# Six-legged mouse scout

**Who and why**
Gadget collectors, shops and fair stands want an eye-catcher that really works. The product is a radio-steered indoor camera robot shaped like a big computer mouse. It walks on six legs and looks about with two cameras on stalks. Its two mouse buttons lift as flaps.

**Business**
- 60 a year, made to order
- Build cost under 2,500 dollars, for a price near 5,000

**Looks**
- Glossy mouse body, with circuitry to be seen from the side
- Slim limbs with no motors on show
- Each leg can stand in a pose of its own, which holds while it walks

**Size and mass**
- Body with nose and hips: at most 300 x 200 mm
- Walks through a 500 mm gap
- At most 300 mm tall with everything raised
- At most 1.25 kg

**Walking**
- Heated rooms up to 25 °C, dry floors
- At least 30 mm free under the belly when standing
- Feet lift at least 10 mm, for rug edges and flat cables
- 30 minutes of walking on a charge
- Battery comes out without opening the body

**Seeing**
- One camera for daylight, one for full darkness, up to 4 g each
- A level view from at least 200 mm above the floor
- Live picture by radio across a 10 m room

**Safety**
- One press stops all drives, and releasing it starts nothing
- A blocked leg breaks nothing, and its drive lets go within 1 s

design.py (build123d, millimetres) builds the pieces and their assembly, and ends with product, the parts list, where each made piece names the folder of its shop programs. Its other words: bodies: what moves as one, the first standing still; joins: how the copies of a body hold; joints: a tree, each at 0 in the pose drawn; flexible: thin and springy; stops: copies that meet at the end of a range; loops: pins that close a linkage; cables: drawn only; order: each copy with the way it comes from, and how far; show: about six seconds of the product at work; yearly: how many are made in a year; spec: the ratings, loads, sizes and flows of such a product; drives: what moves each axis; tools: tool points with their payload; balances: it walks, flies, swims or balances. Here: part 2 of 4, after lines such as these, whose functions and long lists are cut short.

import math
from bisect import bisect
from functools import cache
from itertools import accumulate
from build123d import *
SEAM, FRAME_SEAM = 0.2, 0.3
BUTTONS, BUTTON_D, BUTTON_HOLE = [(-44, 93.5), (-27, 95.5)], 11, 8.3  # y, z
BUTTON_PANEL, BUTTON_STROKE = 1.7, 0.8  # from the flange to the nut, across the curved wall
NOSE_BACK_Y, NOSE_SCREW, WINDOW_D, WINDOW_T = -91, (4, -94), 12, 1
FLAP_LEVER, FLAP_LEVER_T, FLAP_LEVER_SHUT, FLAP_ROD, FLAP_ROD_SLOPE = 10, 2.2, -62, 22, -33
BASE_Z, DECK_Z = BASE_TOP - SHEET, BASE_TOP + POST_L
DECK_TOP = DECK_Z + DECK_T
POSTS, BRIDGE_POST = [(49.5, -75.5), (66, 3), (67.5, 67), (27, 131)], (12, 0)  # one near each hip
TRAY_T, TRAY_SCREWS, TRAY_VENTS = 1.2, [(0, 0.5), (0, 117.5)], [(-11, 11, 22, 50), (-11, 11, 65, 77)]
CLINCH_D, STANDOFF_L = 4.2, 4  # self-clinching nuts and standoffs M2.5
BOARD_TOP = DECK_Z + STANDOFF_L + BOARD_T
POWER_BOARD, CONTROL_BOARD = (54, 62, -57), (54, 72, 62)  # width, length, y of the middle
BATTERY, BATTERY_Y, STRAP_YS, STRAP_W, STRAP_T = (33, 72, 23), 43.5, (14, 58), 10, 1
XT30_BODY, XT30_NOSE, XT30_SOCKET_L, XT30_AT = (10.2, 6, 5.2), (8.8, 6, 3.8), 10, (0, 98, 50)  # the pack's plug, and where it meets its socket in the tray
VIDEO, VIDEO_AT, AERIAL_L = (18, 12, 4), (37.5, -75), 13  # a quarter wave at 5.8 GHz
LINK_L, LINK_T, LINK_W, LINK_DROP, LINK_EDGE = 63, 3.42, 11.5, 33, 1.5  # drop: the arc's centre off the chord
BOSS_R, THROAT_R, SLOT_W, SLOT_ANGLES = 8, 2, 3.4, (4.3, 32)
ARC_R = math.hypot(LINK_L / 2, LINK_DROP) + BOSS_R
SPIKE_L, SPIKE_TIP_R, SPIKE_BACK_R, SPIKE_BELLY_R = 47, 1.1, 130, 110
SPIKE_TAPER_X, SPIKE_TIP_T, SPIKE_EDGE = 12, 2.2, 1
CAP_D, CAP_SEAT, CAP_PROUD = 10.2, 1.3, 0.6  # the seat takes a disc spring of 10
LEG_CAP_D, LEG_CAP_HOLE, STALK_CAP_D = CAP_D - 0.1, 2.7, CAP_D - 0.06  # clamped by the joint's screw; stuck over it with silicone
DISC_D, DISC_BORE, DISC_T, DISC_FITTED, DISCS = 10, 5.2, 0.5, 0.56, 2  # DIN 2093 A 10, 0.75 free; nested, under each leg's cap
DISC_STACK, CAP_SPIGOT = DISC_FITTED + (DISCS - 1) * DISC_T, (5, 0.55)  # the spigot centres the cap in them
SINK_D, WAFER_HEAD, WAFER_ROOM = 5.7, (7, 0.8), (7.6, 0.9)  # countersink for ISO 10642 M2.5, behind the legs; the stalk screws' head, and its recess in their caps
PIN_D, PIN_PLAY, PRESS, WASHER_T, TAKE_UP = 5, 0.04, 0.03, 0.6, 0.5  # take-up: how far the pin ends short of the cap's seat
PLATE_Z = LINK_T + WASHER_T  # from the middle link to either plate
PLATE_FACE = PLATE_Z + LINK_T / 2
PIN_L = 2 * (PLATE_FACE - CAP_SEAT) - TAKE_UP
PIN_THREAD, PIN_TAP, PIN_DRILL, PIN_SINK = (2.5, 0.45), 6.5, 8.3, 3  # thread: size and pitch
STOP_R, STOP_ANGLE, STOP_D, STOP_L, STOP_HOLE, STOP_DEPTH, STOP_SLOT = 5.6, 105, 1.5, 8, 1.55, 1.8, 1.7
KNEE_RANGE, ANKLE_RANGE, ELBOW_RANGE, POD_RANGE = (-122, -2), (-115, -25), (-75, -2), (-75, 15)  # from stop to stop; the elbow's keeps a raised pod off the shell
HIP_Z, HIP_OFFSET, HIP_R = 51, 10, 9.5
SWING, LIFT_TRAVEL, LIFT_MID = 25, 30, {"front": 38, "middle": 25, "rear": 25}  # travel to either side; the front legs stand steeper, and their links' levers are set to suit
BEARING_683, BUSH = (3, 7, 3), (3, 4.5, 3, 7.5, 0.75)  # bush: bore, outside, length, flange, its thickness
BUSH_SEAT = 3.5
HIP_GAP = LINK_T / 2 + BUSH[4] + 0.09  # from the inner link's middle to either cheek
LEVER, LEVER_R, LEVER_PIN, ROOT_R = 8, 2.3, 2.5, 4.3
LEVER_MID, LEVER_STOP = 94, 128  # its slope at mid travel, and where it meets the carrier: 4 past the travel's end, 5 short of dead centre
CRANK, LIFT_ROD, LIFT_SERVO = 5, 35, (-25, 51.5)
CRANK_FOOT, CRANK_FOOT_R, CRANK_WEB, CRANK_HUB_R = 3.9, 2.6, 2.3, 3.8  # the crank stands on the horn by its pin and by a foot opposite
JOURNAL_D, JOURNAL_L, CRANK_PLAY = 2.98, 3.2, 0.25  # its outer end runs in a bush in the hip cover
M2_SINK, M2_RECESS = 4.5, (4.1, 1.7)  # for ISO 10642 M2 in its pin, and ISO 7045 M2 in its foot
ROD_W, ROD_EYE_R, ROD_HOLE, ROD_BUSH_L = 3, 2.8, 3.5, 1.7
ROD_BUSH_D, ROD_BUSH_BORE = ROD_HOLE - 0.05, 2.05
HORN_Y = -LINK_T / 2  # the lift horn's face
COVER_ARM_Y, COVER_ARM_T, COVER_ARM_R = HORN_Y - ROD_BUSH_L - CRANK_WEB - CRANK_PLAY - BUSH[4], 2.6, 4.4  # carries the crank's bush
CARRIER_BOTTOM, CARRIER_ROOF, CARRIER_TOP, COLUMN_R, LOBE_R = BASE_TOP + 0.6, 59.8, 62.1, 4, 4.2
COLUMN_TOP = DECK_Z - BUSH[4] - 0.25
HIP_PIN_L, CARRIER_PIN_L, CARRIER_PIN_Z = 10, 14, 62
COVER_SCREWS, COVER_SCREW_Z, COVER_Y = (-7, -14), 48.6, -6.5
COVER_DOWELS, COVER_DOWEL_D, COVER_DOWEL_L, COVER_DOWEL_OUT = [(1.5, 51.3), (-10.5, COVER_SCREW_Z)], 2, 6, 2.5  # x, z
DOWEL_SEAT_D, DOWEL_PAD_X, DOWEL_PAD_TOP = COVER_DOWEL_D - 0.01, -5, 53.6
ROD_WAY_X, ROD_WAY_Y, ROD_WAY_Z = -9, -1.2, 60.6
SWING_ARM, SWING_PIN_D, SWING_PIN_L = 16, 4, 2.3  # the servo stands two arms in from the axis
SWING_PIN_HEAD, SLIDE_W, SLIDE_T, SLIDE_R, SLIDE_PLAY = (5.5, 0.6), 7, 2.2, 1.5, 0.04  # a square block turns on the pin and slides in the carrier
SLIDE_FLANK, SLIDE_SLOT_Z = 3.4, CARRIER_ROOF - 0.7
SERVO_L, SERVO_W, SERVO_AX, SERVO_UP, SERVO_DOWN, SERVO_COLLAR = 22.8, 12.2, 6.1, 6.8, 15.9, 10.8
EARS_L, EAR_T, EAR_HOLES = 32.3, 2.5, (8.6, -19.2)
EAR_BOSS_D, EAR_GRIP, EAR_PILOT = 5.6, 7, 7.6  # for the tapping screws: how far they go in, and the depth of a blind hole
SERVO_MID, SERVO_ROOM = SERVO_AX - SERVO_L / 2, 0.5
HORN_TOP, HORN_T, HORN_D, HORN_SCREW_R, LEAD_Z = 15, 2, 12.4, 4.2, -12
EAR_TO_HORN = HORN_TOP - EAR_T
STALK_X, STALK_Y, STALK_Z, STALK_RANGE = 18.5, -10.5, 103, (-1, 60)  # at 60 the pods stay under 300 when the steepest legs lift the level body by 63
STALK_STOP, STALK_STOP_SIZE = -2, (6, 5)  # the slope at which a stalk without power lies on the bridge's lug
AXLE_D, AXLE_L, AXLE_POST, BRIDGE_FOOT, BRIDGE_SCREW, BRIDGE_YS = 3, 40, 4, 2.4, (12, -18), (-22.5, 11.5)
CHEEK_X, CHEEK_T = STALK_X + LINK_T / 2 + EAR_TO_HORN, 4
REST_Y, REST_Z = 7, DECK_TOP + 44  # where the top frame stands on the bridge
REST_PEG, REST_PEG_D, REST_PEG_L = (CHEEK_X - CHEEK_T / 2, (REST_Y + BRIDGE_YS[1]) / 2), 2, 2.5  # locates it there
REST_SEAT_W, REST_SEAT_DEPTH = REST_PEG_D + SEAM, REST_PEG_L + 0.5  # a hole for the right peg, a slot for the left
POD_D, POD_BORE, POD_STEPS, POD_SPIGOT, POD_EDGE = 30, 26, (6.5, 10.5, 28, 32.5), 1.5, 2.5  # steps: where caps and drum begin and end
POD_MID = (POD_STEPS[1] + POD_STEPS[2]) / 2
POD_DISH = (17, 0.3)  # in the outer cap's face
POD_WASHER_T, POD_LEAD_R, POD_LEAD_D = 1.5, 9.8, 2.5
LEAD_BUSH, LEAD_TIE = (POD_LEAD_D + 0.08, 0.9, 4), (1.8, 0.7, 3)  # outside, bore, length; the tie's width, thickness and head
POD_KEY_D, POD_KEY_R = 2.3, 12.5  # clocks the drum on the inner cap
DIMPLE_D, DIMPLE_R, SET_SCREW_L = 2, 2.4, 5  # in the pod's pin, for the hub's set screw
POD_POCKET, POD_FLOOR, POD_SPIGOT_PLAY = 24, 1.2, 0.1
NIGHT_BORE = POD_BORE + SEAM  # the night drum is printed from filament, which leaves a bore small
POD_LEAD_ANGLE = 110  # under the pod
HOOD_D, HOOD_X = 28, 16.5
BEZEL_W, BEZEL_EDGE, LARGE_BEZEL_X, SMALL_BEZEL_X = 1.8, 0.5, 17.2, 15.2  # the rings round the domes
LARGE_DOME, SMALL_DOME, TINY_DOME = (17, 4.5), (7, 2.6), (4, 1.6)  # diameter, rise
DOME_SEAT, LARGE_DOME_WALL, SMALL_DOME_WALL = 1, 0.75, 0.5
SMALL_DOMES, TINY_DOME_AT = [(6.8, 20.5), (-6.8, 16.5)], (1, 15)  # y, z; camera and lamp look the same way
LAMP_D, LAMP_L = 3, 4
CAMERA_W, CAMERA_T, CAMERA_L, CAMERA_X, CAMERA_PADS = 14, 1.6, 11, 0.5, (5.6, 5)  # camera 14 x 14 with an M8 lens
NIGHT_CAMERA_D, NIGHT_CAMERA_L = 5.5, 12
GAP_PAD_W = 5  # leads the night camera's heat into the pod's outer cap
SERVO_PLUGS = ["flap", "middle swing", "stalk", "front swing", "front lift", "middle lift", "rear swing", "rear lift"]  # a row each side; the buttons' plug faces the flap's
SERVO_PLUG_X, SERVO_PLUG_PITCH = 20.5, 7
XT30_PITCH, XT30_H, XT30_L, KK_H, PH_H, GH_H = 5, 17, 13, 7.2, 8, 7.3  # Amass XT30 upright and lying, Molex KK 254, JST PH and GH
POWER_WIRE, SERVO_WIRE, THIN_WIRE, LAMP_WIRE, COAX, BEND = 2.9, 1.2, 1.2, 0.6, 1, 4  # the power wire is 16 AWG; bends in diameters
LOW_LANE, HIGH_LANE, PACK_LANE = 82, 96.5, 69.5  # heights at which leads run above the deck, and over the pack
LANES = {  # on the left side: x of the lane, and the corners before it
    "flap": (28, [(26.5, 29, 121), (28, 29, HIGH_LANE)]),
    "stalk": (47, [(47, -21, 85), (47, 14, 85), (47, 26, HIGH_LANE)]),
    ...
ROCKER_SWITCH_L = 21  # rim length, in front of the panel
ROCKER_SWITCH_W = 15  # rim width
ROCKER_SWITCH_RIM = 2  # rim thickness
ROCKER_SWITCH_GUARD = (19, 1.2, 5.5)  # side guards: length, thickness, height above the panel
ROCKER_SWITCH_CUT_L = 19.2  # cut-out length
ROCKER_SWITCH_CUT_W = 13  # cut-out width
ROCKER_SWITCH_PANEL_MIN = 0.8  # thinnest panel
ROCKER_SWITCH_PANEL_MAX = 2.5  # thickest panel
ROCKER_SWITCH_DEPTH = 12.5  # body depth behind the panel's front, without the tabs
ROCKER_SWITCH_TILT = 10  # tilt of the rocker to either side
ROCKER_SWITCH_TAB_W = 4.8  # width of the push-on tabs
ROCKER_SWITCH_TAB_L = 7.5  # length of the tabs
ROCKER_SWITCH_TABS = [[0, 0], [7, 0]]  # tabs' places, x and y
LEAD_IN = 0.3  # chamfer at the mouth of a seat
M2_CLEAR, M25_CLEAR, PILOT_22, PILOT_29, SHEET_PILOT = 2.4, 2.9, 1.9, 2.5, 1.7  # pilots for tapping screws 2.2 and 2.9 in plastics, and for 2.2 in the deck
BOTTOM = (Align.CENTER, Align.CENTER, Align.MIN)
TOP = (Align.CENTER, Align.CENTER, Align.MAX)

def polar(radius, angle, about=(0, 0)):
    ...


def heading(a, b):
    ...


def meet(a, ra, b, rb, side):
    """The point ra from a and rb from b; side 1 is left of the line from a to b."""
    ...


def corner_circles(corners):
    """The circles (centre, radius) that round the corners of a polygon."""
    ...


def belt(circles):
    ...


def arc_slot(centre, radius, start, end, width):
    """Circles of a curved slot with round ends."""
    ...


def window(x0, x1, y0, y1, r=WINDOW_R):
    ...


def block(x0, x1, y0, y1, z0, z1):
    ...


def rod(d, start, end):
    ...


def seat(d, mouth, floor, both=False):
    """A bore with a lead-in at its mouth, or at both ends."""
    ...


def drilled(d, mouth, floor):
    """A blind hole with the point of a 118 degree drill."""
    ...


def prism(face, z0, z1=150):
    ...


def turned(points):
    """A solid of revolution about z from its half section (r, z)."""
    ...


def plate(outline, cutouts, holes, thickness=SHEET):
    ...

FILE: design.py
def make_stalk_bridge():
    y0, y1 = BRIDGE_YS
    top = STALK_Z + 4
    (peg_x, peg_y), half = REST_PEG, REST_SEAT_W / 2
    ahead, above = polar(math.hypot(*arc_centre(-1)), heading((0, 0), arc_centre(-1)) + STALK_STOP)
    with BuildPart() as lug:  # the stalk's lower stop, hollowed to the link's arc
        add(block(STALK_X - STALK_STOP_SIZE[0] / 2, STALK_X + STALK_STOP_SIZE[0] / 2, y0, y0 + STALK_STOP_SIZE[1], DECK_TOP, STALK_Z))
        add(rod(2 * ARC_R, (0, STALK_Y - ahead, STALK_Z + above), (CHEEK_X, STALK_Y - ahead, STALK_Z + above)), mode=Mode.SUBTRACT)
    with BuildPart() as bridge:
        add(block(0, CHEEK_X, y0, y1, DECK_TOP, DECK_TOP + BRIDGE_FOOT))
        add(block(CHEEK_X - CHEEK_T, CHEEK_X, y0, y1, DECK_TOP, top))
        add(block(CHEEK_X - CHEEK_T, CHEEK_X, REST_Y, y1, DECK_TOP, REST_Z))
        add([rod(EAR_BOSS_D - 0.2, (CHEEK_X - EAR_GRIP, STALK_Y - x, STALK_Z), (CHEEK_X, STALK_Y - x, STALK_Z)) for x in EAR_HOLES])
        add(block(CHEEK_X - EAR_PILOT - 1, CHEEK_X + 1, STALK_Y - SERVO_AX - SERVO_ROOM / 2, STALK_Y - SERVO_AX + SERVO_L + SERVO_ROOM / 2, STALK_Z - (SERVO_W + SERVO_ROOM) / 2, top), mode=Mode.SUBTRACT)
        add([rod(PILOT_22, (0, STALK_Y - x, STALK_Z), (CHEEK_X, STALK_Y - x, STALK_Z)) for x in EAR_HOLES], mode=Mode.SUBTRACT)
        add(Solid.extrude(Plane.YZ.offset(CHEEK_X - 5) * belt(window(y0 + 5, y1 - 5, DECK_TOP + 6, STALK_Z - 11, 3)), (6, 0, 0)), mode=Mode.SUBTRACT)
        add(prism(belt(window(-7, 7, STALK_Y + 6.5, y1 - 2.5, 2)), DECK_Z), mode=Mode.SUBTRACT)  # the servo rail's way
        add(block(0, AXLE_POST, STALK_Y - 3.5, STALK_Y + 3.5, DECK_TOP, top))
        with BuildSketch(Plane.XZ.offset(-y0 - 2)):  # gusset
            Polygon((CHEEK_X - 3, DECK_TOP + 1), (CHEEK_X - 3, DECK_TOP + 10), (CHEEK_X - 12, DECK_TOP + 1), align=None)
        extrude(amount=2)
        add(lug.part)
        add([rod(M2_CLEAR, (*at, DECK_Z), (*at, DECK_TOP + 5)) for at in (BRIDGE_POST, BRIDGE_SCREW)], mode=Mode.SUBTRACT)
        mirror(about=Plane.YZ)
        add(seat(REST_SEAT_W, (-peg_x, peg_y, REST_Z), (-peg_x, peg_y, REST_Z - REST_SEAT_DEPTH)), mode=Mode.SUBTRACT)  # locates the frame, beside the flap servo
        with BuildSketch(Plane.YZ.offset(CHEEK_X - CHEEK_T)):  # slot in line with that hole: it clocks the frame, and leaves the pegs' distance free
            with Locations((peg_y, REST_Z)):
                Polygon((-half - LEAD_IN, 0), (-half, -LEAD_IN), (-half, -REST_SEAT_DEPTH), (half, -REST_SEAT_DEPTH), (half, -LEAD_IN), (half + LEAD_IN, 0), align=None)
        extrude(amount=CHEEK_T, mode=Mode.SUBTRACT)
        add(seat(AXLE_D - PRESS, (-AXLE_POST, STALK_Y, STALK_Z), (AXLE_POST, STALK_Y, STALK_Z), both=True), mode=Mode.SUBTRACT)
    return bridge.part


# ================================================================ Hips

def lift_servo_place(side):
    return Plane((LIFT_SERVO[0], side * (HORN_Y + HORN_TOP), LIFT_SERVO[1]), (1, 0, 0), (0, -side, 0)).location


def hip_cheek(side):
    """Half of the hip ball, relieved over the base's lobe."""
    with BuildPart() as cheek:
        with Locations((HIP_OFFSET, 0, HIP_Z)):
            Sphere(HIP_R, rotation=(90, 0, 0))
        add(block(0, 20, side * HIP_GAP, side * 10, 40, 62), mode=Mode.INTERSECT)
        add(rod(2 * LOBE_R + 2, (0, 0, 40), (0, 0, CARRIER_BOTTOM)), mode=Mode.SUBTRACT)
    return cheek.part


def bush_seat(side):
    return seat(BUSH[1] - PRESS, (HIP_OFFSET, side * HIP_GAP, HIP_Z), (HIP_OFFSET, side * (HIP_GAP + BUSH_SEAT), HIP_Z))


def dowel_seats(d, deep):
    """The holes for the cover's dowels, from the joint face into the carrier, or with a negative depth into the cover."""
    return [seat(d, (x, -HIP_GAP, z), (x, deep - HIP_GAP, z)) for x, z in COVER_DOWELS]


def swing_pin_x(turn):
    """How far in from the swing axis the pin lies when the hip is turned so far from mid travel."""
    return SWING_ARM * (2 * math.cos(math.radians(turn)) - math.sqrt(1 - (2 * math.sin(math.radians(turn))) ** 2))


def slide_slot():
    """Circles of the slot in the carrier's roof."""
    end, half = SLIDE_W / 2 + 0.6, (SLIDE_W + SLIDE_PLAY) / 2
    return window(-swing_pin_x(SWING) - end, end - SWING_ARM, -half, half, SLIDE_R + 0.2)


def lever_stop_x():
    return polar(LEVER, LEVER_STOP)[0] + HIP_OFFSET - LEVER_R


def ear_pilots():
    """Mouths of the holes for the lift servo's screws, in the left carrier."""
    return [(LIFT_SERVO[0] + x, HORN_Y + EAR_TO_HORN, LIFT_SERVO[1]) for x in EAR_HOLES]


def make_left_carrier():
    servo_x, servo_z = LIFT_SERVO
    ear_y, end_x = HORN_Y + EAR_TO_HORN, servo_x + EAR_HOLES[1] - 3
    far_x, flank_y = -swing_pin_x(SWING) - SLIDE_W / 2 - SLIDE_FLANK, -SLIDE_W / 2 - SLIDE_FLANK
    roof = [(far_x - 6, 4, 0.5), (far_x, flank_y, 3), (ROD_WAY_X, flank_y, 3), (1, -2, 1), (1, 7, 0.5), (far_x - 6, 7, 0.5)]
    with BuildPart() as carrier:
        add(hip_cheek(1))
        add(block(end_x, COVER_SCREWS[1] + 1, ear_y - 4.5, ear_y, CARRIER_BOTTOM, CARRIER_TOP))  # servo wall
        add(block(end_x, servo_x, ear_y - EAR_PILOT, ear_y, servo_z - EAR_BOSS_D / 2, CARRIER_TOP))
        with BuildSketch(Plane.YZ.offset(-COLUMN_R + 1)):  # the column's gusset
            Polygon((0, CARRIER_TOP), (7, CARRIER_TOP), (2, COLUMN_TOP - 2), align=None)
        extrude(amount=COLUMN_R, dir=(1, 0, 0))
        add(block(servo_x + SERVO_AX + 1, 7, HIP_GAP, 7, CARRIER_BOTTOM + 0.5, CARRIER_ROOF - 3))
        add(block(servo_x + SERVO_AX + 1, 1, HIP_GAP, 7, CARRIER_BOTTOM, CARRIER_TOP))
        add(block(servo_x, COVER_SCREWS[1], ear_y - EAR_PILOT, ear_y, servo_z, CARRIER_TOP))  # the beam over the servo
        add(block(COVER_SCREWS[1] - 3, 4, -HIP_GAP, HIP_GAP + 1, CARRIER_BOTTOM, HIP_Z + 1))  # takes the cover's screws
        add(block(DOWEL_PAD_X, 4, -HIP_GAP, HIP_GAP + 1, HIP_Z, DOWEL_PAD_TOP))
        add(block(1 - COLUMN_R, lever_stop_x(), ROD_WAY_Y, HIP_GAP + 1, HIP_Z, CARRIER_TOP))  # the lever's stop
        add(rod(BEARING_683[1] + 3.2, (0, 0, CARRIER_BOTTOM), (0, 0, CARRIER_BOTTOM + BEARING_683[2] + 1)))
        add(prism(belt(corner_circles(roof)), CARRIER_ROOF, CARRIER_TOP))
        add(rod(2 * COLUMN_R, (0, 0, CARRIER_ROOF), (0, 0, COLUMN_TOP)))
        add([block(ROD_WAY_X, 5, -10, ROD_WAY_Y, DOWEL_PAD_TOP, ROD_WAY_Z), block(lever_stop_x(), 5, -10, HIP_GAP, DOWEL_PAD_TOP, ROD_WAY_Z)], mode=Mode.SUBTRACT)  # the rod's way
        add(block(servo_x + SERVO_AX - SERVO_L - SERVO_ROOM / 2, servo_x + SERVO_AX + SERVO_ROOM / 2, 0, 15, 40, servo_z + (SERVO_W + SERVO_ROOM) / 2), mode=Mode.SUBTRACT)
        add(prism(belt(slide_slot()), SLIDE_SLOT_Z), mode=Mode.SUBTRACT)
        add(Solid.make_loft([Pos(0, 0, CARRIER_TOP - LEAD_IN + rise) * belt([(at, r + rise) for at, r in slide_slot()]).outer_wire() for rise in (0, LEAD_IN)], ruled=True), mode=Mode.SUBTRACT)
        add(seat(BEARING_683[1] - PRESS, (0, 0, CARRIER_BOTTOM), (0, 0, CARRIER_BOTTOM + BEARING_683[2])), mode=Mode.SUBTRACT)
        add(rod(BEARING_683[1] - 1.2, (0, 0, 40), (0, 0, CARRIER_BOTTOM + BEARING_683[2] + 0.4)), mode=Mode.SUBTRACT)
        add(seat(BUSH[0] - PRESS, (0, 0, COLUMN_TOP), (0, 0, CARRIER_PIN_Z)), mode=Mode.SUBTRACT)
        add([bush_seat(1), *dowel_seats(DOWEL_SEAT_D, COVER_DOWEL_L - COVER_DOWEL_OUT)], mode=Mode.SUBTRACT)
        add([rod(PILOT_22, (x, y, z), (x, y - EAR_PILOT - 0.1, z)) for x, y, z in ear_pilots()], mode=Mode.SUBTRACT)
        add([rod(PILOT_22, (x, -5, COVER_SCREW_Z), (x, 4.5, COVER_SCREW_Z)) for x in COVER_SCREWS], mode=Mode.SUBTRACT)
    return carrier.part


def make_right_carrier():
    return mirror(make_left_carrier(), Plane.XZ)


def make_left_hip_cover():
    rod_y = HORN_Y - ROD_BUSH_L - 0.7
    (x, z), outer_y = LIFT_SERVO, COVER_ARM_Y - COVER_ARM_T
    near_x, far_x = COVER_SCREWS[0] - 3, COVER_SCREWS[1] - 3
    arm = [(LIFT_SERVO, COVER_ARM_R), ((near_x - 1, CARRIER_BOTTOM + 1.6), 1), ((near_x - 1, CARRIER_ROOF - 4.1), 1)]
    with BuildPart() as cover:
        add(hip_cheek(-1))
        add(block(COVER_SCREWS[1] - 3, 7, COVER_Y, -HIP_GAP, CARRIER_BOTTOM + 0.5, CARRIER_ROOF - 3))
        add(Solid.extrude(Plane.XZ.offset(-COVER_ARM_Y) * belt(arm), (0, -COVER_ARM_T, 0)))
        chamfer([e for e in cover.edges() if abs(e.center().Y - outer_y) < 0.01], 0.9)
        with BuildSketch(Plane.XY.offset(CARRIER_BOTTOM + 1.3)):  # joins the arm to the cover
            Polygon((far_x, COVER_Y + 1), (far_x, outer_y + 1), (near_x, outer_y + 1), (near_x + 4, COVER_Y), (near_x + 4, COVER_Y + 1), align=None)
        extrude(amount=CARRIER_ROOF - CARRIER_BOTTOM - 5.1, dir=(0, 0, 1))
        add(seat(BUSH[1] - PRESS, (x, COVER_ARM_Y, z), (x, outer_y, z)), mode=Mode.SUBTRACT)
        add([block(at - 2.4, at + 2.4, outer_y - 1, COVER_Y, 40, COVER_SCREW_Z + 2.4) for at in COVER_SCREWS], mode=Mode.SUBTRACT)  # the screws' heads
        add(rod(BEARING_683[1] + 3.6, (0, 0, 40), (0, 0, CARRIER_BOTTOM + BEARING_683[2] + 1.2)), mode=Mode.SUBTRACT)
        add([block(x0, x1, rod_y, 0, z, 62) for x0, x1, z in ((-20, DOWEL_PAD_X, HIP_Z + 1), (-20, 3, DOWEL_PAD_TOP), (0, 17, HIP_Z + 3.6))], mode=Mode.SUBTRACT)  # the rod's way
        add([bush_seat(-1), *dowel_seats(COVER_DOWEL_D + PRESS, -COVER_DOWEL_OUT - 0.3)], mode=Mode.SUBTRACT)
        add([rod(2.4, (x, -10, COVER_SCREW_Z), (x, 0, COVER_SCREW_Z)) for x in COVER_SCREWS], mode=Mode.SUBTRACT)
    return cover.part


def make_right_hip_cover():
    return mirror(make_left_hip_cover(), Plane.XZ)


def rod_outline(length, far_r):
    """Circles of a rod: an eye at each end and a waist between."""
    def waist(x, r, way, side):
        rise = ROD_W / 2 + 2
        return (x + way * math.sqrt((r + 2) ** 2 - rise ** 2), side * rise), -2
    return [((0, 0), ROD_EYE_R), waist(0, ROD_EYE_R, 1, -1), waist(length, far_r, -1, -1), ((length, 0), far_r), waist(length, far_r, -1, 1), waist(0, ROD_EYE_R, 1, 1)]


def make_lift_rod():
    return plate(rod_outline(LIFT_ROD, LEVER_R + 0.1), [], [(ROD_HOLE, [(0, 0)]), (LEVER_PIN + PRESS, [(LIFT_ROD, 0)])])


def make_flap_rod():
    return plate(rod_outline(FLAP_ROD, ROD_EYE_R), [], [(ROD_HOLE, [(0, 0), (FLAP_ROD, 0)])])


def sleeve(outside, bore, length, edge=0.0):
    with BuildPart() as piece:
        Cylinder(outside / 2, length, align=BOTTOM)
        if edge:
            chamfer(piece.edges().filter_by(GeomType.CIRCLE), edge)
        Cylinder(bore / 2, length, align=BOTTOM, mode=Mode.SUBTRACT)
    return piece.part


def make_rod_bush():
    return sleeve(ROD_BUSH_D, ROD_BUSH_BORE, ROD_BUSH_L)


def crank_outline():
    return [((-CRANK_FOOT, 0), CRANK_FOOT_R), ((0, 0), CRANK_HUB_R), ((CRANK, 0), ROD_EYE_R), ((0, 0), CRANK_HUB_R)]


def crank_posts():
    """Place and diameter of the crank's pin and of its foot."""
    return [(CRANK, ROD_BUSH_D), (-CRANK_FOOT, 2 * CRANK_FOOT_R - 0.4)]


def make_lift_crank():
    """Pin, foot, web and journal in one, so that the rod is held between web and horn; z = 0 bears on the horn."""
    face, r = ROD_BUSH_L + CRANK_WEB, JOURNAL_D / 2
    with BuildPart() as piece:
        add(prism(belt(crank_outline()), ROD_BUSH_L, face))
        add([rod(d, (x, 0, 0), (x, 0, ROD_BUSH_L)) for x, d in crank_posts()])
        add(turned([(0, face), (r, face), (r, face + JOURNAL_L - LEAD_IN), (r - LEAD_IN, face + JOURNAL_L), (0, face + JOURNAL_L)]))
        with Locations((CRANK, 0, face)):
            CounterSinkHole(ROD_BUSH_BORE / 2, M2_SINK / 2, counter_sink_angle=90)
        with Locations((-CRANK_FOOT, 0, face)):
            CounterBoreHole(ROD_BUSH_BORE / 2, M2_RECESS[0] / 2, M2_RECESS[1])
    return piece.part


def make_swing_pin():  # tapped M2; its head keeps the block on
    (head, high), r = SWING_PIN_HEAD, SWING_PIN_D / 2
    return turned([(1, 0), (r - LEAD_IN, 0), (r, LEAD_IN), (r, SWING_PIN_L), (head / 2, SWING_PIN_L), (head / 2, SWING_PIN_L + high), (1, SWING_PIN_L + high)])


def slide_outline():
    return window(-SLIDE_W / 2, SLIDE_W / 2, -SLIDE_W / 2, SLIDE_W / 2, SLIDE_R)


def make_slide_block():
    return plate(slide_outline(), [], [(SWING_PIN_D + PRESS, [(0, 0)])], SLIDE_T)


# ================================================================ Links

def arc_centre(bulge):
    return LINK_L / 2, -bulge * LINK_DROP

def link_outline(bulge):
    """Circles of a link from (0, 0) to (LINK_L, 0) that bulges toward +y (1) or -y (-1)."""
    centre, inner = arc_centre(bulge), ARC_R - LINK_W
    near, far = (0, 0), (LINK_L, 0)
    throat = [(meet(centre, inner - THROAT_R, boss, BOSS_R + THROAT_R, way * bulge), -THROAT_R) for boss, way in ((near, -1), (far, 1))]
    return [(near, BOSS_R), throat[0], (centre, -inner), throat[1], (far, BOSS_R), (centre, ARC_R)][::bulge]


def lever_pin_at(hip):
    return polar(LEVER, LEVER_MID - LIFT_MID[hip])


def inner_link_outline(hip):
    """The same with a small root and the lift lever, both inside the hip ball."""
    outer, knee, throat, inner = link_outline(-1)[:4]
    ear = lever_pin_at(hip)
    heel = polar(ARC_R - 3, -127, outer[0])
    return [outer, knee, throat, inner, (meet(inner[0], -inner[1] - 5, ear, LEVER_R + 5, 1), -5), (ear, LEVER_R), ((0, 0), ROOT_R), (heel, 3)]


def link_slots(bulge):
    near, far = SLOT_ANGLES
    return [arc_slot(arc_centre(bulge), ARC_R - LINK_W / 2, bulge * 90 + a, bulge * 90 + b, SLOT_W) for a, b in ((near, far), (-far, -near))]


def stop_slot(pivot, pin_angle, travel, way):
    """The slot that the stop dowel runs in; way is 1 where the plates turn on this link, -1 where it turns on them."""
    ends = sorted(pin_angle + way * t for t in travel)
    play = math.degrees((STOP_SLOT - STOP_D) / 2 / STOP_R)
    return arc_slot(pivot, STOP_R, ends[0] + play, ends[1] - play, STOP_SLOT)


def knee_stop(travel):
    return stop_slot((LINK_L, 0), STOP_ANGLE, travel, 1)


def end_stop(travel):
    return stop_slot((0, 0), 180 - STOP_ANGLE, travel, -1)


def stop_pins():
    return [polar(STOP_R, STOP_ANGLE), polar(STOP_R, 180 - STOP_ANGLE, (LINK_L, 0))]


def link_hole(d, centre=(0, 0)):
    return seat(d, (*centre, LINK_T / 2), (*centre, -LINK_T / 2), both=True)


def link(outline, slots, stops, holes):
    with BuildPart() as piece:
        with BuildSketch():
            add(belt(outline))
            if slots:
                add([belt(slot) for slot in slots], mode=Mode.SUBTRACT)
        extrude(amount=LINK_T / 2, both=True)
        fillet(piece.faces().filter_by(Plane.XY).edges(), LINK_EDGE)
        for stop in stops:
            add(prism(belt(stop), -LINK_T, LINK_T), mode=Mode.SUBTRACT)
        add([link_hole(*hole) for hole in holes], mode=Mode.SUBTRACT)
    return piece.part


def inner_link_holes(hip):
    return [(BUSH[0] - PRESS, (0, 0)), (LEVER_PIN - 0.02, lever_pin_at(hip)), (PIN_D, (LINK_L, 0))]


def stalk_link_holes():
    return [(AXLE_D + PRESS, (0, 0)), (PIN_D, (LINK_L, 0)), (2.2, (HORN_SCREW_R, 0)), (2.2, (-HORN_SCREW_R, 0))]


def inner_link(hip):
    return link(inner_link_outline(hip), link_slots(-1), [knee_stop(KNEE_RANGE)], inner_link_holes(hip))


def make_inner_link():  # of the middle and rear legs
    return inner_link("middle")


def make_front_link():
    return inner_link("front")


def make_stalk_link():
    return link(link_outline(-1), link_slots(-1), [knee_stop(ELBOW_RANGE)], stalk_link_holes())


def make_pod_hub():
    with BuildPart() as hub:
        Cylinder(BOSS_R, LINK_T)
        fillet(hub.edges().filter_by(GeomType.CIRCLE), LINK_EDGE)
        add(prism(belt(end_stop(POD_RANGE)), -LINK_T, LINK_T), mode=Mode.SUBTRACT)
        add(link_hole(PIN_D), mode=Mode.SUBTRACT)
        add(rod(2, (0, 0, 0), (*polar(BOSS_R + 1, -POD_LEAD_ANGLE), 0)), mode=Mode.SUBTRACT)  # tapped M2 for the set screw
    return hub.part


def make_outer_plate():
    with BuildPart() as piece:
        add(link(link_outline(1), link_slots(1), [], [(PIN_D, (0, 0)), (PIN_D, (LINK_L, 0))]))
        with Locations((0, 0, LINK_T / 2 - CAP_SEAT), (LINK_L, 0, LINK_T / 2 - CAP_SEAT)):
            Cylinder(CAP_D / 2, CAP_SEAT, align=BOTTOM, mode=Mode.SUBTRACT)
        with Locations(*[(x, y, -LINK_T / 2) for x, y in stop_pins()]):
            Cylinder(STOP_HOLE / 2, STOP_DEPTH, align=BOTTOM, mode=Mode.SUBTRACT)
    return piece.part


def spike_outline():
    boss, tip = (0, 0), (SPIKE_L, 0)
    back = meet(boss, SPIKE_BACK_R - BOSS_R, tip, SPIKE_BACK_R - SPIKE_TIP_R, -1)
    belly = meet(boss, SPIKE_BELLY_R + SPIKE_TIP_R, tip, SPIKE_BELLY_R + SPIKE_TIP_R, -1)
    throat = meet(belly, SPIKE_BELLY_R - THROAT_R, boss, BOSS_R + THROAT_R, -1)
    return [(boss, BOSS_R), (throat, -THROAT_R), (belly, -SPIKE_BELLY_R), (tip, SPIKE_TIP_R), (back, SPIKE_BACK_R)]


def spike_half_thickness(x):
    return LINK_T / 2 - (LINK_T - SPIKE_TIP_T) / 2 * (max(x - SPIKE_TAPER_X, 0) / (SPIKE_L + SPIKE_TIP_R - SPIKE_TAPER_X)) ** 2


def make_spike():
    end = SPIKE_L + 2
    with BuildPart() as spike:
        with BuildSketch():
            add(belt(spike_outline()))
        extrude(amount=LINK_T, both=True)
        with BuildSketch(Plane.XZ):
            with BuildLine():
                for side in (1, -1):
                    flat = Line((-BOSS_R - 1, side * LINK_T / 2), (SPIKE_TAPER_X, side * LINK_T / 2))
                    TangentArc(flat @ 1, (end, side * spike_half_thickness(end)), tangent=(1, 0))
                Line((-BOSS_R - 1, LINK_T / 2), (-BOSS_R - 1, -LINK_T / 2))
                Line((end, spike_half_thickness(end)), (end, -spike_half_thickness(end)))
            make_face()
        extrude(amount=2 * BOSS_R, both=True, mode=Mode.INTERSECT)
        fillet([e for e in spike.edges() if abs(e.center().Z) > 1 and abs((e @ 0).X - SPIKE_TAPER_X) + abs((e @ 1).X - SPIKE_TAPER_X) > 0.01], SPIKE_EDGE)
        add(prism(belt(end_stop(ANKLE_RANGE)), -LINK_T, LINK_T), mode=Mode.SUBTRACT)
        add(link_hole(PIN_D), mode=Mode.SUBTRACT)
    return spike.part


def cap_profile(d):
    """Half section of a joint cap or pin head from its seat to its face."""
    top = CAP_SEAT + CAP_PROUD
    return [(d / 2 - 0.15, 0), (d / 2, 0.15), (d / 2, top - 0.5), (d / 2 - 0.7, top - 0.15), (SINK_D / 2, top)]


def pin_profile():
    """Half section of a joint pin from its tip to its face; the head's seat is z = 0."""
    run, fit = (PIN_D - PIN_PLAY) / 2, (PIN_D + PRESS) / 2
    return [(run - 0.3, -PIN_L), (run, 0.3 - PIN_L), (run, CAP_SEAT - LINK_T), (fit, CAP_SEAT - LINK_T + 0.2), (fit, 0), *cap_profile(CAP_D - 0.1)]


def make_joint_cap():
    """A countersunk washer that presses on the disc springs."""
    face, r, (d, high) = CAP_SEAT + CAP_PROUD, LEG_CAP_HOLE / 2, CAP_SPIGOT
    return turned([(r, 0), (d / 2, 0), (d / 2, high), (LEG_CAP_D / 2, high), *cap_profile(LEG_CAP_D)[2:], (r, face - SINK_D / 2 + r)])


def make_stalk_cap():
    d, deep = WAFER_ROOM
    return turned([(0, deep), (d / 2, deep), (d / 2, 0), *cap_profile(STALK_CAP_D), (0, CAP_SEAT + CAP_PROUD)])


def pin_thread(z):
    """The tapped hole in a pin whose tip is at z."""
    r, core, mouth = PIN_THREAD[0] / 2, (PIN_THREAD[0] - PIN_THREAD[1]) / 2, PIN_SINK / 2
    return turned([(0, z), (mouth, z), (r, z + mouth - r), (r, z + PIN_TAP), (core, z + PIN_TAP), (core, z + PIN_DRILL - 0.6), (0, z + PIN_DRILL)])


def make_joint_pin():
    with BuildPart() as pin:
        add(turned([(0, -PIN_L), *pin_profile(), (0, CAP_SEAT + CAP_PROUD)]))
        add(pin_thread(-PIN_L), mode=Mode.SUBTRACT)
    return pin.part


# ================================================================ Pods

def pod_cap(face, rim):
    """An end cap from its outer face to its rim, with a spigot for the drum and a pocket that lightens it."""
    way = math.copysign(1, rim - face)
    with BuildPart() as cap:
        add(rod(POD_D, (0, 0, face), (0, 0, rim)))
        fillet([e for e in cap.edges().filter_by(GeomType.CIRCLE) if abs(e.arc_center.Z - face) < 0.01], POD_EDGE)
        add(rod(POD_BORE - POD_SPIGOT_PLAY, (0, 0, rim), (0, 0, rim + way * POD_SPIGOT)))
        chamfer(cap.edges().filter_by(GeomType.CIRCLE).sort_by(Axis.Z)[-1 if way > 0 else 0], LEAD_IN)
        add(rod(POD_POCKET, (0, 0, face + way * POD_FLOOR), (0, 0, rim + way * POD_SPIGOT)), mode=Mode.SUBTRACT)
    return cap.part


def make_pod_outer_cap():
    with BuildPart() as cap:
        add(pod_cap(POD_STEPS[3], POD_STEPS[2]))
        with Locations((0, 0, POD_STEPS[3])):
            Cylinder(POD_DISH[0] / 2, POD_DISH[1], align=TOP, mode=Mode.SUBTRACT)
    return cap.part


def pod_pin_profile():
    """Half section of the inner cap's pin and collar, from the tip to the cap's face."""
    tip, shoulder, run = PLATE_FACE - CAP_SEAT - PIN_L, PLATE_FACE - CAP_SEAT + POD_WASHER_T, (PIN_D - PIN_PLAY) / 2
    return [(run - LEAD_IN, tip), (run, tip + LEAD_IN), (run, shoulder), (BOSS_R - 0.3, shoulder), (BOSS_R, shoulder + 0.3), (BOSS_R, POD_STEPS[0])]


def make_pod_inner_cap():
    tip = pod_pin_profile()[0][1]
    with BuildPart() as cap:
        add(pod_cap(POD_STEPS[0], POD_STEPS[1]))
        add(turned([(0, tip), *pod_pin_profile(), (0, POD_STEPS[0])]))
        add(pin_thread(tip), mode=Mode.SUBTRACT)
        with Locations((POD_LEAD_R, 0)):
            Hole(POD_LEAD_D / 2)
        add(drilled(DIMPLE_D, (PIN_D, 0, 0), (DIMPLE_R, 0, 0)), mode=Mode.SUBTRACT)
        add(drilled(POD_KEY_D + SEAM, (-POD_KEY_R, 0, POD_STEPS[1] + POD_SPIGOT), (-POD_KEY_R, 0, POD_STEPS[1])), mode=Mode.SUBTRACT)  # notch for the drum's key
    return cap.part


def drum(side, bore=POD_BORE):
    """A sleeve with the key that clocks it on the inner cap."""
    z0, z1 = POD_STEPS[1:3]
    with BuildPart() as piece:
        add(Pos(0, 0, z0) * sleeve(POD_D, bore, z1 - z0))
        with Locations((*polar(-POD_KEY_R, side * POD_LEAD_ANGLE), z0)):
            Cylinder(POD_KEY_D / 2, 2 * POD_SPIGOT, align=BOTTOM)
    return piece.part


def dome_place(y, z, face):
    """The floor of a dome's seat; its z looks along the pod's x."""
    return Pos(face - DOME_SEAT, y, z) * Rot(0, 90, 0)


def bezel(d, y, z, face):
    with BuildPart() as ring:
        add(rod(d + 2 * BEZEL_W, (0, y, z), (face, y, z)))
        fillet(ring.edges().filter_by(GeomType.CIRCLE).sort_by(Axis.X)[-1], BEZEL_EDGE)
        add(rod(POD_D - 1, (0, 0, 0), (0, 0, 40)), mode=Mode.SUBTRACT)
    return ring.part


def make_scout_drum():
    with BuildPart() as ribs:  # grooved for the camera
        with Locations((CAMERA_X + CAMERA_T / 2, 0, POD_MID)):
            Box(CAMERA_T + 2.6, POD_BORE + 1, CAMERA_W + 0.4)
            Box(10, CAMERA_W - 1.6, 20, mode=Mode.SUBTRACT)
            Box(CAMERA_T + 0.2, CAMERA_W + 0.2, 20, mode=Mode.SUBTRACT)
    with BuildPart() as hood:
        add(rod(HOOD_D, (0, 0, POD_MID), (HOOD_X, 0, POD_MID)))
        fillet(hood.edges().filter_by(GeomType.CIRCLE).sort_by(Axis.X)[-1], 1)
        add(bezel(LARGE_DOME[0], 0, POD_MID, LARGE_BEZEL_X))
        add(rod(POD_D - 1, (0, 0, 0), (0, 0, 40)), mode=Mode.SUBTRACT)
        add([rod(POD_D + SEAM, (0, 0, 0), (0, 0, POD_STEPS[1])), rod(POD_D + SEAM, (0, 0, POD_STEPS[2]), (0, 0, 40))], mode=Mode.SUBTRACT)
    with BuildPart() as piece:
        add([drum(1), ribs.part, hood.part])
        with Locations(dome_place(0, POD_MID, LARGE_BEZEL_X)):
            Cylinder(LARGE_DOME[0] / 2 + 0.1, 3, align=BOTTOM, mode=Mode.SUBTRACT)
            Cylinder(6.5, 12, mode=Mode.SUBTRACT)
    return piece.part


def night_eyes():
    """Place and diameter of each dome, and diameter and depth of the bore behind it."""
    return [(SMALL_DOMES[0], SMALL_DOME[0], NIGHT_CAMERA_D + SEAM, NIGHT_CAMERA_L), (SMALL_DOMES[1], SMALL_DOME[0], LAMP_D + SEAM, 2 * LAMP_L), (TINY_DOME_AT, TINY_DOME[0], 2.6, 3)]


def gap_pad_place():
    """On the night camera's axis, over its rear end; z points to the outer cap."""
    return Pos(SMALL_BEZEL_X - DOME_SEAT - NIGHT_CAMERA_L + (GAP_PAD_W + SEAM) / 2, *SMALL_DOMES[0])


def make_night_drum():
    eyes = night_eyes()
    camera = dome_place(*SMALL_DOMES[0], SMALL_BEZEL_X)
    with BuildPart() as piece:
        add(drum(-1, NIGHT_BORE))
        add([bezel(d, *at, SMALL_BEZEL_X) for at, d, _, _ in eyes])
        with Locations(camera):  # the camera's tube, with a shoulder
            Cylinder(NIGHT_CAMERA_D / 2 + 1.2, NIGHT_CAMERA_L + 1, align=TOP)
            Cylinder(NIGHT_CAMERA_D / 2 - 0.6, NIGHT_CAMERA_L + 1, align=TOP, mode=Mode.SUBTRACT)
        for at, d, bore, deep in eyes:
            with Locations(dome_place(*at, SMALL_BEZEL_X)):
                Cylinder(d / 2 + 0.1, 3, align=BOTTOM, mode=Mode.SUBTRACT)
                Cylinder(bore / 2, deep, align=TOP, mode=Mode.SUBTRACT)
        with Locations(gap_pad_place()):  # window in the tube
            Box(GAP_PAD_W + SEAM, GAP_PAD_W + SEAM, NIGHT_CAMERA_D, align=BOTTOM, mode=Mode.SUBTRACT)
    return piece.part


def dome_radius(size):
    d, rise = size
    return (d * d / 4 + rise * rise) / (2 * rise)


def dome_hollow(size, wall):
    """Radius of a dome's skirt inside, the height at which it meets the inner sphere, and that of the sphere's crown."""
    r, sphere, crown = size[0] / 2 - wall, dome_radius(size) - wall, DOME_SEAT + size[1] - wall
    return r, crown - sphere + math.sqrt(sphere ** 2 - r ** 2), crown


def lens_dome(size, wall=0.0):
    """A spherical cap on a skirt; with a wall it is hollow, and both its faces have one centre."""
    d, rise = size
    with BuildPart() as piece:
        with BuildSketch(Plane.XZ):
            with BuildLine():
                TangentArc((0, DOME_SEAT + rise), (d / 2, DOME_SEAT), tangent=(1, 0))
                if wall:
                    r, skirt, crown = dome_hollow(size, wall)
                    Polyline((d / 2, DOME_SEAT), (d / 2, 0), (r, 0), (r, skirt))
                    TangentArc((0, crown), (r, skirt), tangent=(1, 0))
                    Line((0, crown), (0, DOME_SEAT + rise))
                else:
                    Polyline((d / 2, DOME_SEAT), (d / 2, 0), (0, 0), (0, DOME_SEAT + rise))
            make_face()
        revolve(axis=Axis.Z)
    return piece.part


def make_large_dome():
    return lens_dome(LARGE_DOME, LARGE_DOME_WALL)


def make_small_dome():
    return lens_dome(SMALL_DOME, SMALL_DOME_WALL)


def make_tiny_dome():
    return lens_dome(TINY_DOME)



def pan_screw(d, length, head, high, point=0.0):
    """ISO 7045, or with a point ISO 7049."""
    tip = [(0, -length), (0.1 * d, -length), (d / 2, point - length)] if point else [(0, -length), (d / 2 - 0.25, -length), (d / 2, 0.25 - length)]
    with BuildPart() as screw:
        add(turned([*tip, (d / 2, 0), (head / 2, 0), (head / 2, 0.45 * high), (0.3 * head, high), (0, high)]))
        with Locations((0, 0, high), Location((0, 0, high), (0, 0, 90))):
            Box(0.5 * head, 0.12 * head, high, mode=Mode.SUBTRACT)
    return screw.part


def make_m2_screw(length):
    return pan_screw(2, length, 4, 1.6)


def make_small_tapping_screw(length):
    return pan_screw(2.2, length, 4.2, 1.8, 1.76)


def make_large_tapping_screw(length):
    return pan_screw(2.9, length, 5.5, 2.4, 2.32)


def socket_screw(profile, key, deep):
    with BuildPart() as screw:
        add(turned(profile))
        with BuildSketch(Plane.XY.offset(profile[-1][1])):
            RegularPolygon(key / 2, 6, major_radius=False)
        extrude(amount=-deep, mode=Mode.SUBTRACT)
    return screw.part


def make_joint_screw():  # ISO 10642 M2.5x8; like every machine screw that goes into metal, it is set with thread locker
    return socket_screw([(0, -8), (1, -8), (1.25, -7.75), (1.25, -1.55), (2.8, 0), (0, 0)], 1.5, 1)


def make_crank_screw():  # ISO 10642 M2x6
    return socket_screw([(0, -6), (0.8, -6), (1, -5.8), (1, -1.24), (2.24, 0), (0, 0)], 1.3, 0.8)


def make_disc_spring():  # as fitted
    rise = DISC_FITTED - DISC_T
    return turned([(DISC_BORE / 2, rise), (DISC_D / 2, 0), (DISC_D / 2, DISC_T), (DISC_BORE / 2, DISC_FITTED)])


def make_lead_tie():  # drawn tight and cut off; its head points to -x
    (wide, thick, head), r = LEAD_TIE, LEAD_BUSH[0] / 2
    with BuildPart() as tie:
        add([rod(2 * (r + thick), (0, 0, 0), (0, 0, wide)), block(-r - head, -r, -head / 2, head / 2, 0, wide + 1)])
        Cylinder(r, 2 * wide, align=BOTTOM, mode=Mode.SUBTRACT)
    return tie.part


def make_stalk_screw():  # wafer head, M2.5x6; in a pod's pin it backs the wall under the set screw
    d, high = WAFER_HEAD
    return socket_screw([(0, -6), (1, -6), (1.25, -5.75), (1.25, 0), (d / 2, 0), (d / 2, high - 0.2), (d / 2 - 0.2, high), (0, high)], 1.3, 1.2)


def make_set_screw():  # ISO 4026 M2
    return socket_screw([(0, -SET_SCREW_L), (0.75, -SET_SCREW_L), (1, 0.25 - SET_SCREW_L), (1, 0), (0, 0)], 0.9, 1.5)


def make_clinch_nut():
    return turned([(1.25, -0.9), (CLINCH_D / 2, -0.9), (CLINCH_D / 2, 0), (3.15, 0), (3.15, 1.5), (1.25, 1.5)])


def make_dowel(d, length):  # ISO 2338
    with BuildPart() as dowel:
        Cylinder(d / 2, length, align=BOTTOM)
        chamfer(dowel.edges().filter_by(GeomType.CIRCLE), d / 10)
    return dowel.part


def make_bush():
    bore, outside, length, flange, thick = BUSH
    r = bore / 2 + 0.02
    return turned([(r, LEAD_IN), (r + LEAD_IN, 0), (flange / 2, 0), (flange / 2, thick), (outside / 2, thick), (outside / 2, length), (r, length)])


def make_bearing_inner():
    r, width = BEARING_683[0] / 2, BEARING_683[2]
    return turned([(r + 0.15, 0), (2.15, 0), (2.15, width), (r + 0.15, width), (r, width - 0.15), (r, 0.15)])


def make_bearing_outer():
    bore, outside, width = BEARING_683
    return turned([(2.9, 0), (outside / 2, 0), (outside / 2, width), (2.9, width), (2.9, width - 0.3), (2.2, width - 0.3), (2.2, 0.3), (2.9, 0.3)])


def make_servo_case():
    with BuildPart() as case:
        with Locations((SERVO_MID, 0, -SERVO_DOWN)):
            Box(SERVO_L, SERVO_W, SERVO_UP + SERVO_DOWN, align=BOTTOM)
        with Locations((SERVO_MID, 0, 0)):
            Box(EARS_L, SERVO_W, EAR_T, align=BOTTOM)
        fillet(case.edges().filter_by(Axis.Z).filter_by(lambda e: e.length > 3 or abs(e.center().X - SERVO_MID) > SERVO_L / 2 + 1), 0.6)
        Cylinder(SERVO_W / 2 - 0.3, SERVO_COLLAR, align=BOTTOM)
        with Locations((-6.6, 0, 0)):
            Cylinder(2.8, SERVO_COLLAR, align=BOTTOM)
        with Locations(*[(x, 0, 0) for x in EAR_HOLES]):
            Cylinder(1.15, EAR_T, align=BOTTOM, mode=Mode.SUBTRACT)  # sold at 2, and opened with a drill
        with Locations((0, 0, SERVO_COLLAR - 3)):
            Cylinder(2, 3, align=BOTTOM, mode=Mode.SUBTRACT)
    return case.part


def servo_output(plan, holes):
    """The splined output with its aluminium horn, whose screw lies sunk."""
    # Stock horns, which the maker cuts to length, drills and taps; splines and screw left out
    with BuildPart() as output:
        add(rod(3.94, (0, 0, SERVO_COLLAR - 3), (0, 0, HORN_TOP)))
        add(rod(5.6, (0, 0, SERVO_COLLAR + 0.4), (0, 0, HORN_TOP)))
        add(prism(plan, HORN_TOP - HORN_T, HORN_TOP))
        add([rod(d, (x, 0, HORN_TOP - HORN_T), (x, 0, HORN_TOP)) for d, x in holes], mode=Mode.SUBTRACT)
        add(rod(3.6, (0, 0, HORN_TOP - 0.3), (0, 0, HORN_TOP)), mode=Mode.SUBTRACT)
    return output.part


def make_disc_horn():
    return servo_output(Face(Wire.make_circle(HORN_D / 2)), [(2, HORN_SCREW_R), (2, -HORN_SCREW_R)])


def make_lift_horn():
    return servo_output(belt([(at, r - 0.2) for at, r in crank_outline()]), [(2, x) for x, _ in crank_posts()])


def make_arm_horn(reach, hole):
    return servo_output(belt([((0, 0), 3.2), ((reach, 0), 2.4)]), [(hole, reach)])


def make_box(size, edge):
    with BuildPart() as box:
        Box(*size, align=BOTTOM)
        fillet(box.edges().filter_by(Axis.Y), edge)
    return box.part


def make_video_transmitter():
    with BuildPart() as module:
        add(make_box(VIDEO, 0.5))
        with Locations((VIDEO[0] / 2 - 1.5, 0, VIDEO[2])):
            Cylinder(0.5, AERIAL_L, align=BOTTOM)
    return module.part


def make_battery_plug():  # Amass XT30U, its contacts and keying left out
    with BuildPart() as plug:
        Box(*XT30_BODY, align=(Align.CENTER, Align.MAX, Align.CENTER))
        Box(*XT30_NOSE, align=(Align.CENTER, Align.MIN, Align.CENTER))
    return plug.part


def make_battery_socket():
    with BuildPart() as socket:
        Box(XT30_BODY[0], XT30_SOCKET_L, XT30_BODY[2], align=(Align.CENTER, Align.MIN, Align.CENTER))
        Box(*XT30_NOSE, align=(Align.CENTER, Align.MIN, Align.CENTER), mode=Mode.SUBTRACT)
    return socket.part


def make_strap():
    width, _, high = BATTERY
    with BuildPart() as strap:
        with BuildSketch(Plane.XZ):
            with Locations((0, (high - TRAY_T) / 2)):
                RectangleRounded(width + 2 * STRAP_T, high + TRAY_T + 2 * STRAP_T, STRAP_T + 0.1)
                RectangleRounded(width, high + TRAY_T, 0.1, mode=Mode.SUBTRACT)
        extrude(amount=STRAP_W / 2, both=True)
    return strap.part


def make_rocker_switch_housing():
    with BuildPart() as housing:
        with Locations((0, 0, ROCKER_SWITCH_RIM / 2)):
            Box(ROCKER_SWITCH_L, ROCKER_SWITCH_W, ROCKER_SWITCH_RIM)
        fillet(housing.edges().filter_by(Axis.Z), 1)
        chamfer(housing.faces().sort_by(Axis.Z)[-1].edges(), 0.5)
        with GridLocations(0, ROCKER_SWITCH_CUT_W - 0.3, 1, 2):  # a belly that sinks to the floor lies on these, and not on the rocker
            Box(*ROCKER_SWITCH_GUARD, align=BOTTOM)
        fillet(housing.edges().filter_by(Axis.Y).group_by(Axis.Z)[-1], 1)
        with Locations((0, 0, -ROCKER_SWITCH_DEPTH / 2)):
            Box(ROCKER_SWITCH_CUT_L - 0.3, ROCKER_SWITCH_CUT_W - 0.3, ROCKER_SWITCH_DEPTH)
        with BuildSketch(Plane.XZ):  # snap wedges at both ends; their slopes take every panel thickness
            end = ROCKER_SWITCH_CUT_L / 2 - 0.2
            Polygon((end, -ROCKER_SWITCH_PANEL_MIN), (end + 0.75, -ROCKER_SWITCH_PANEL_MAX - 0.4), (end, -ROCKER_SWITCH_DEPTH * 0.65), align=None)
            mirror(about=Plane.YZ)
        extrude(amount=ROCKER_SWITCH_CUT_W * 0.22, both=True)
        with Locations((0, 0, -2.5 - ROCKER_SWITCH_L / 10)):  # well for the rocker
            Box(ROCKER_SWITCH_CUT_L - 2.3, ROCKER_SWITCH_CUT_W - 1.7, ROCKER_SWITCH_L, align=(Align.CENTER, Align.CENTER, Align.MIN), mode=Mode.SUBTRACT)
        with Locations(Location((0, 0, ROCKER_SWITCH_RIM / 2), (90, 0, 0))):
            Cylinder(0.65, ROCKER_SWITCH_CUT_W - 0.8, mode=Mode.SUBTRACT)  # the rocker's pivots snap in here
        with Locations(*[(x, y, -ROCKER_SWITCH_DEPTH - ROCKER_SWITCH_TAB_L / 2) for x, y in ROCKER_SWITCH_TABS]):
            Box(0.8, ROCKER_SWITCH_TAB_W, ROCKER_SWITCH_TAB_L)
        with Locations(*[Location((x, y, -ROCKER_SWITCH_DEPTH - ROCKER_SWITCH_TAB_L * 0.6), (0, 90, 0)) for x, y in ROCKER_SWITCH_TABS]):
            Cylinder(ROCKER_SWITCH_TAB_W / 7, 2, mode=Mode.SUBTRACT)
    return housing.part


def make_rocker_switch_rocker():
    r, slope = ROCKER_SWITCH_CUT_L / 2 - 1.3, math.tan(math.radians(ROCKER_SWITCH_TILT))
    top = ROCKER_SWITCH_RIM / 2 + 0.3  # height of the V's bottom above the pivot
    with BuildPart() as level:
        with BuildSketch(Plane.XZ):
            Circle(r)
            Polygon((0, top), (r, top + r * slope), (r, -2), (-r, -2), (-r, top + r * slope), align=None, mode=Mode.INTERSECT)
        extrude(amount=ROCKER_SWITCH_CUT_W / 2 - 1, both=True)
        with Locations(Location((0, 0, 0), (90, 0, 0))):
            Cylinder(0.6, ROCKER_SWITCH_CUT_W - 0.9)
        with BuildSketch(Plane(Location((0.55 * r, 0, top + 0.55 * r * slope), (0, -ROCKER_SWITCH_TILT, 0)))):
            Rectangle(r * 0.4, 0.6)  # I: on
        extrude(amount=-0.2, mode=Mode.SUBTRACT)
        with BuildSketch(Plane(Location((-0.55 * r, 0, top + 0.55 * r * slope), (0, ROCKER_SWITCH_TILT, 0)))):
            Circle(r * 0.2)  # O: off
            Circle(r * 0.2 - 0.5, mode=Mode.SUBTRACT)
        extrude(amount=-0.2, mode=Mode.SUBTRACT)
    with BuildPart() as rocker:  # drawn off, its O end pressed
        with Locations(Location((0, 0, ROCKER_SWITCH_RIM / 2), (0, -ROCKER_SWITCH_TILT, 0))):
            add(level.part)
    return rocker.part


def make_nut(d, flats, high):
    with BuildPart() as nut:
        with BuildSketch():
            RegularPolygon(flats / 2, 6, major_radius=False)
            Circle(d / 2, mode=Mode.SUBTRACT)
        extrude(amount=high)
    return nut.part


def make_button_body():
    r = BUTTON_D / 2
    return turned([(0, -1.5), (3.3, -1.5), (3.3, 0.3), (4.3, 0.3), (4.3, 1.5), (r - 0.5, 1.5), (r, 1), (r, 0), (4, 0), (4, -7), (3, -7), (3, -11), (0, -11)])


def make_button_cap():
    return turned([(0, BUTTON_STROKE - 1.5), (3.25, BUTTON_STROKE - 1.5), (3.25, 1.2), (4.2, 1.2), (4.2, 1.7), (3.4, 2.2), (1.8, 2.5), (0, 2.6)])


def make_camera():
    """The board's back is x = 0, the lens looks along x."""
    with BuildPart() as camera:
        add(block(0, CAMERA_T, -CAMERA_W / 2, CAMERA_W / 2, -CAMERA_W / 2, CAMERA_W / 2))
        add(block(CAMERA_T, CAMERA_T + 4, -5, 5, -5, 5))
        add(rod(8, (CAMERA_T, 0, 0), (CAMERA_L, 0, 0)))
    return camera.part


def make_night_camera():
    with BuildPart() as camera:
        add(rod(NIGHT_CAMERA_D, (0, 0, 0), (NIGHT_CAMERA_L, 0, 0)))
        chamfer(camera.edges().filter_by(GeomType.CIRCLE), 0.2)
    return camera.part


def make_gap_pad():  # as fitted, squeezed between camera and cap
    with BuildPart() as pad:
        Box(GAP_PAD_W, GAP_PAD_W, POD_STEPS[3] - POD_FLOOR - SMALL_DOMES[0][1], align=BOTTOM)
        Cylinder(NIGHT_CAMERA_D / 2, NIGHT_CAMERA_L, rotation=(0, 90, 0), mode=Mode.SUBTRACT)
    return pad.part


def make_lamp():  # infrared LED, 3 mm, without a flange
    return turned([(0, -LAMP_L), (LAMP_D / 2, -LAMP_L), (LAMP_D / 2, -1.2), (1, -0.4), (0, -0.1)])


def make_range_sensor():
    return turned([(0, 0), (WINDOW_D / 2, 0), (WINDOW_D / 2, 3), (0, 3)])


# ================================================================ Where each copy sits, and the order of assembly

PLACES, BODIES = {}, {"chassis": []}
JOINS, JOINTS, STOPS, LOOPS, DRIVES, CABLES, TOOLS = [], [], [], [], [], [], []
FLIP, UP, DOWN = Rot(180, 0, 0), (0, 0, 1), (0, 0, -1)
HANDS, POLES = {1: "left", -1: "right"}, [(1, "red rubber"), (-1, "black rubber")]
LIFT_TORQUE, SWING_TORQUE, MICRO_TORQUE = 0.7, 0.45, 0.2  # N m at stall; a third of it is steady


def copy(piece, place, body="chassis"):
    PLACES.setdefault(piece, []).append(place)
    name = f"{piece}-{len(PLACES[piece])}"
    BODIES.setdefault(body, []).append(name)
    return name


def copies(piece, shape):
    return [place * shape for place in PLACES[piece]]


def spot(place, *point):
    return [round(v, 4) for v in (place * Pos(*point or (0, 0, 0))).position]


def way(place, direction=UP):
    return [round(v, 6) for v in (place * Pos(*direction)).position - place.position]


def put(names, place=Location(), direction=UP, travel=30):
    return {"put": [names] if isinstance(names, str) else list(names), "from": way(place, direction), "travel": travel}


def group(name, first, *steps):
    return {"group": name, "steps": [{"put": [first]}, *steps]}


def hinge(name, on, place, travel, now=0, **more):
    JOINTS.append({"name": name, "type": "hinge", "on": on, "moves": name, "at": spot(place), "axis": way(place), "range": [round(t - now, 2) for t in travel], **more})


def crank(name, on, place):
    JOINTS.append({"name": name, "type": "hinge", "on": on, "moves": name, "at": spot(place), "axis": way(place)})


def drive(joint, case, output, stall, speed):
    DRIVES.append({"joint": joint, "by": [case, output], "rated": round(stall / 3, 3), "peak": round(stall, 2), "speed": speed})


def cable(d, finish, *runs, bend=BEND):
    """A lead bent round corners. A run is a body, a place, and corners given in that place; with no body, the lead hangs free there."""
    bodies, corners = zip(*[(body, Vector(spot(place, *p))) for body, place, *points in runs for p in points])
    legs = [b - a for a, b in zip(corners, corners[1:])]
    wanted = [0, *(bend * d * math.tan(math.radians(a.get_angle(b) / 2)) for a, b in zip(legs, legs[1:])), 0]
    room = [1, *(min(1, one.length / max(a + b, 0.01)) for one, a, b in zip(legs, wanted, wanted[1:])), 1]
    through = []
    for k, (body, corner) in enumerate(zip(bodies, corners)):
        for one, sign in ((k - 1, -1), (k, 1)):
            if body and 0 <= one < len(legs):
                along = legs[one].normalized()
                at = corner + along * sign * wanted[k] * min(room[k:k + 2])
                if not through or math.dist(at, through[-1][1]) > 0.3:
                    through.append([body, [round(v, 2) for v in at], [round(v, 3) for v in along]])
    CABLES.append({"d": d, "finish": finish, "through": through})


def fixed(*corners, side=1):
    return "chassis", Location(), *((side * x, y, z) for x, y, z in corners)


def servo_plug(name):
    return SERVO_PLUG_X, (SERVO_PLUGS.index(name) - (len(SERVO_PLUGS) - 1) / 2) * SERVO_PLUG_PITCH

def servo_lead(name, side, place, body="chassis", *loop):
    """From the end of a servo, through the loop that a moving one needs, and along its lane to its plug."""
    (x, y), (lane, corners) = servo_plug(name), LANES[name]
    y += CONTROL_BOARD[2]
    cable(SERVO_WIRE, "black rubber", (body, place, (SERVO_AX, 0, LEAD_Z), (SERVO_AX + 4.5, 0, LEAD_Z)), *loop,
          fixed(*corners, (lane, y, HIGH_LANE), (x, y, HIGH_LANE), (x, y, BOARD_TOP + KK_H), side=side))


def twin_plates(body, place, first):
    """Two plates with their stop dowels; first (1 or -1) is the side of the one that is fitted first."""
    sides = {1: place * Pos(0, 0, PLATE_Z), -1: place * Pos(LINK_L, 0, -PLATE_Z) * Rot(0, 180, 0)}
    plates = [copy("Outer plate", sides[s], body) for s in (first, -first)]
    return plates, [copy("Stop dowel", place * Pos(x, y, -STOP_L / 2), body) for x, y in stop_pins()]
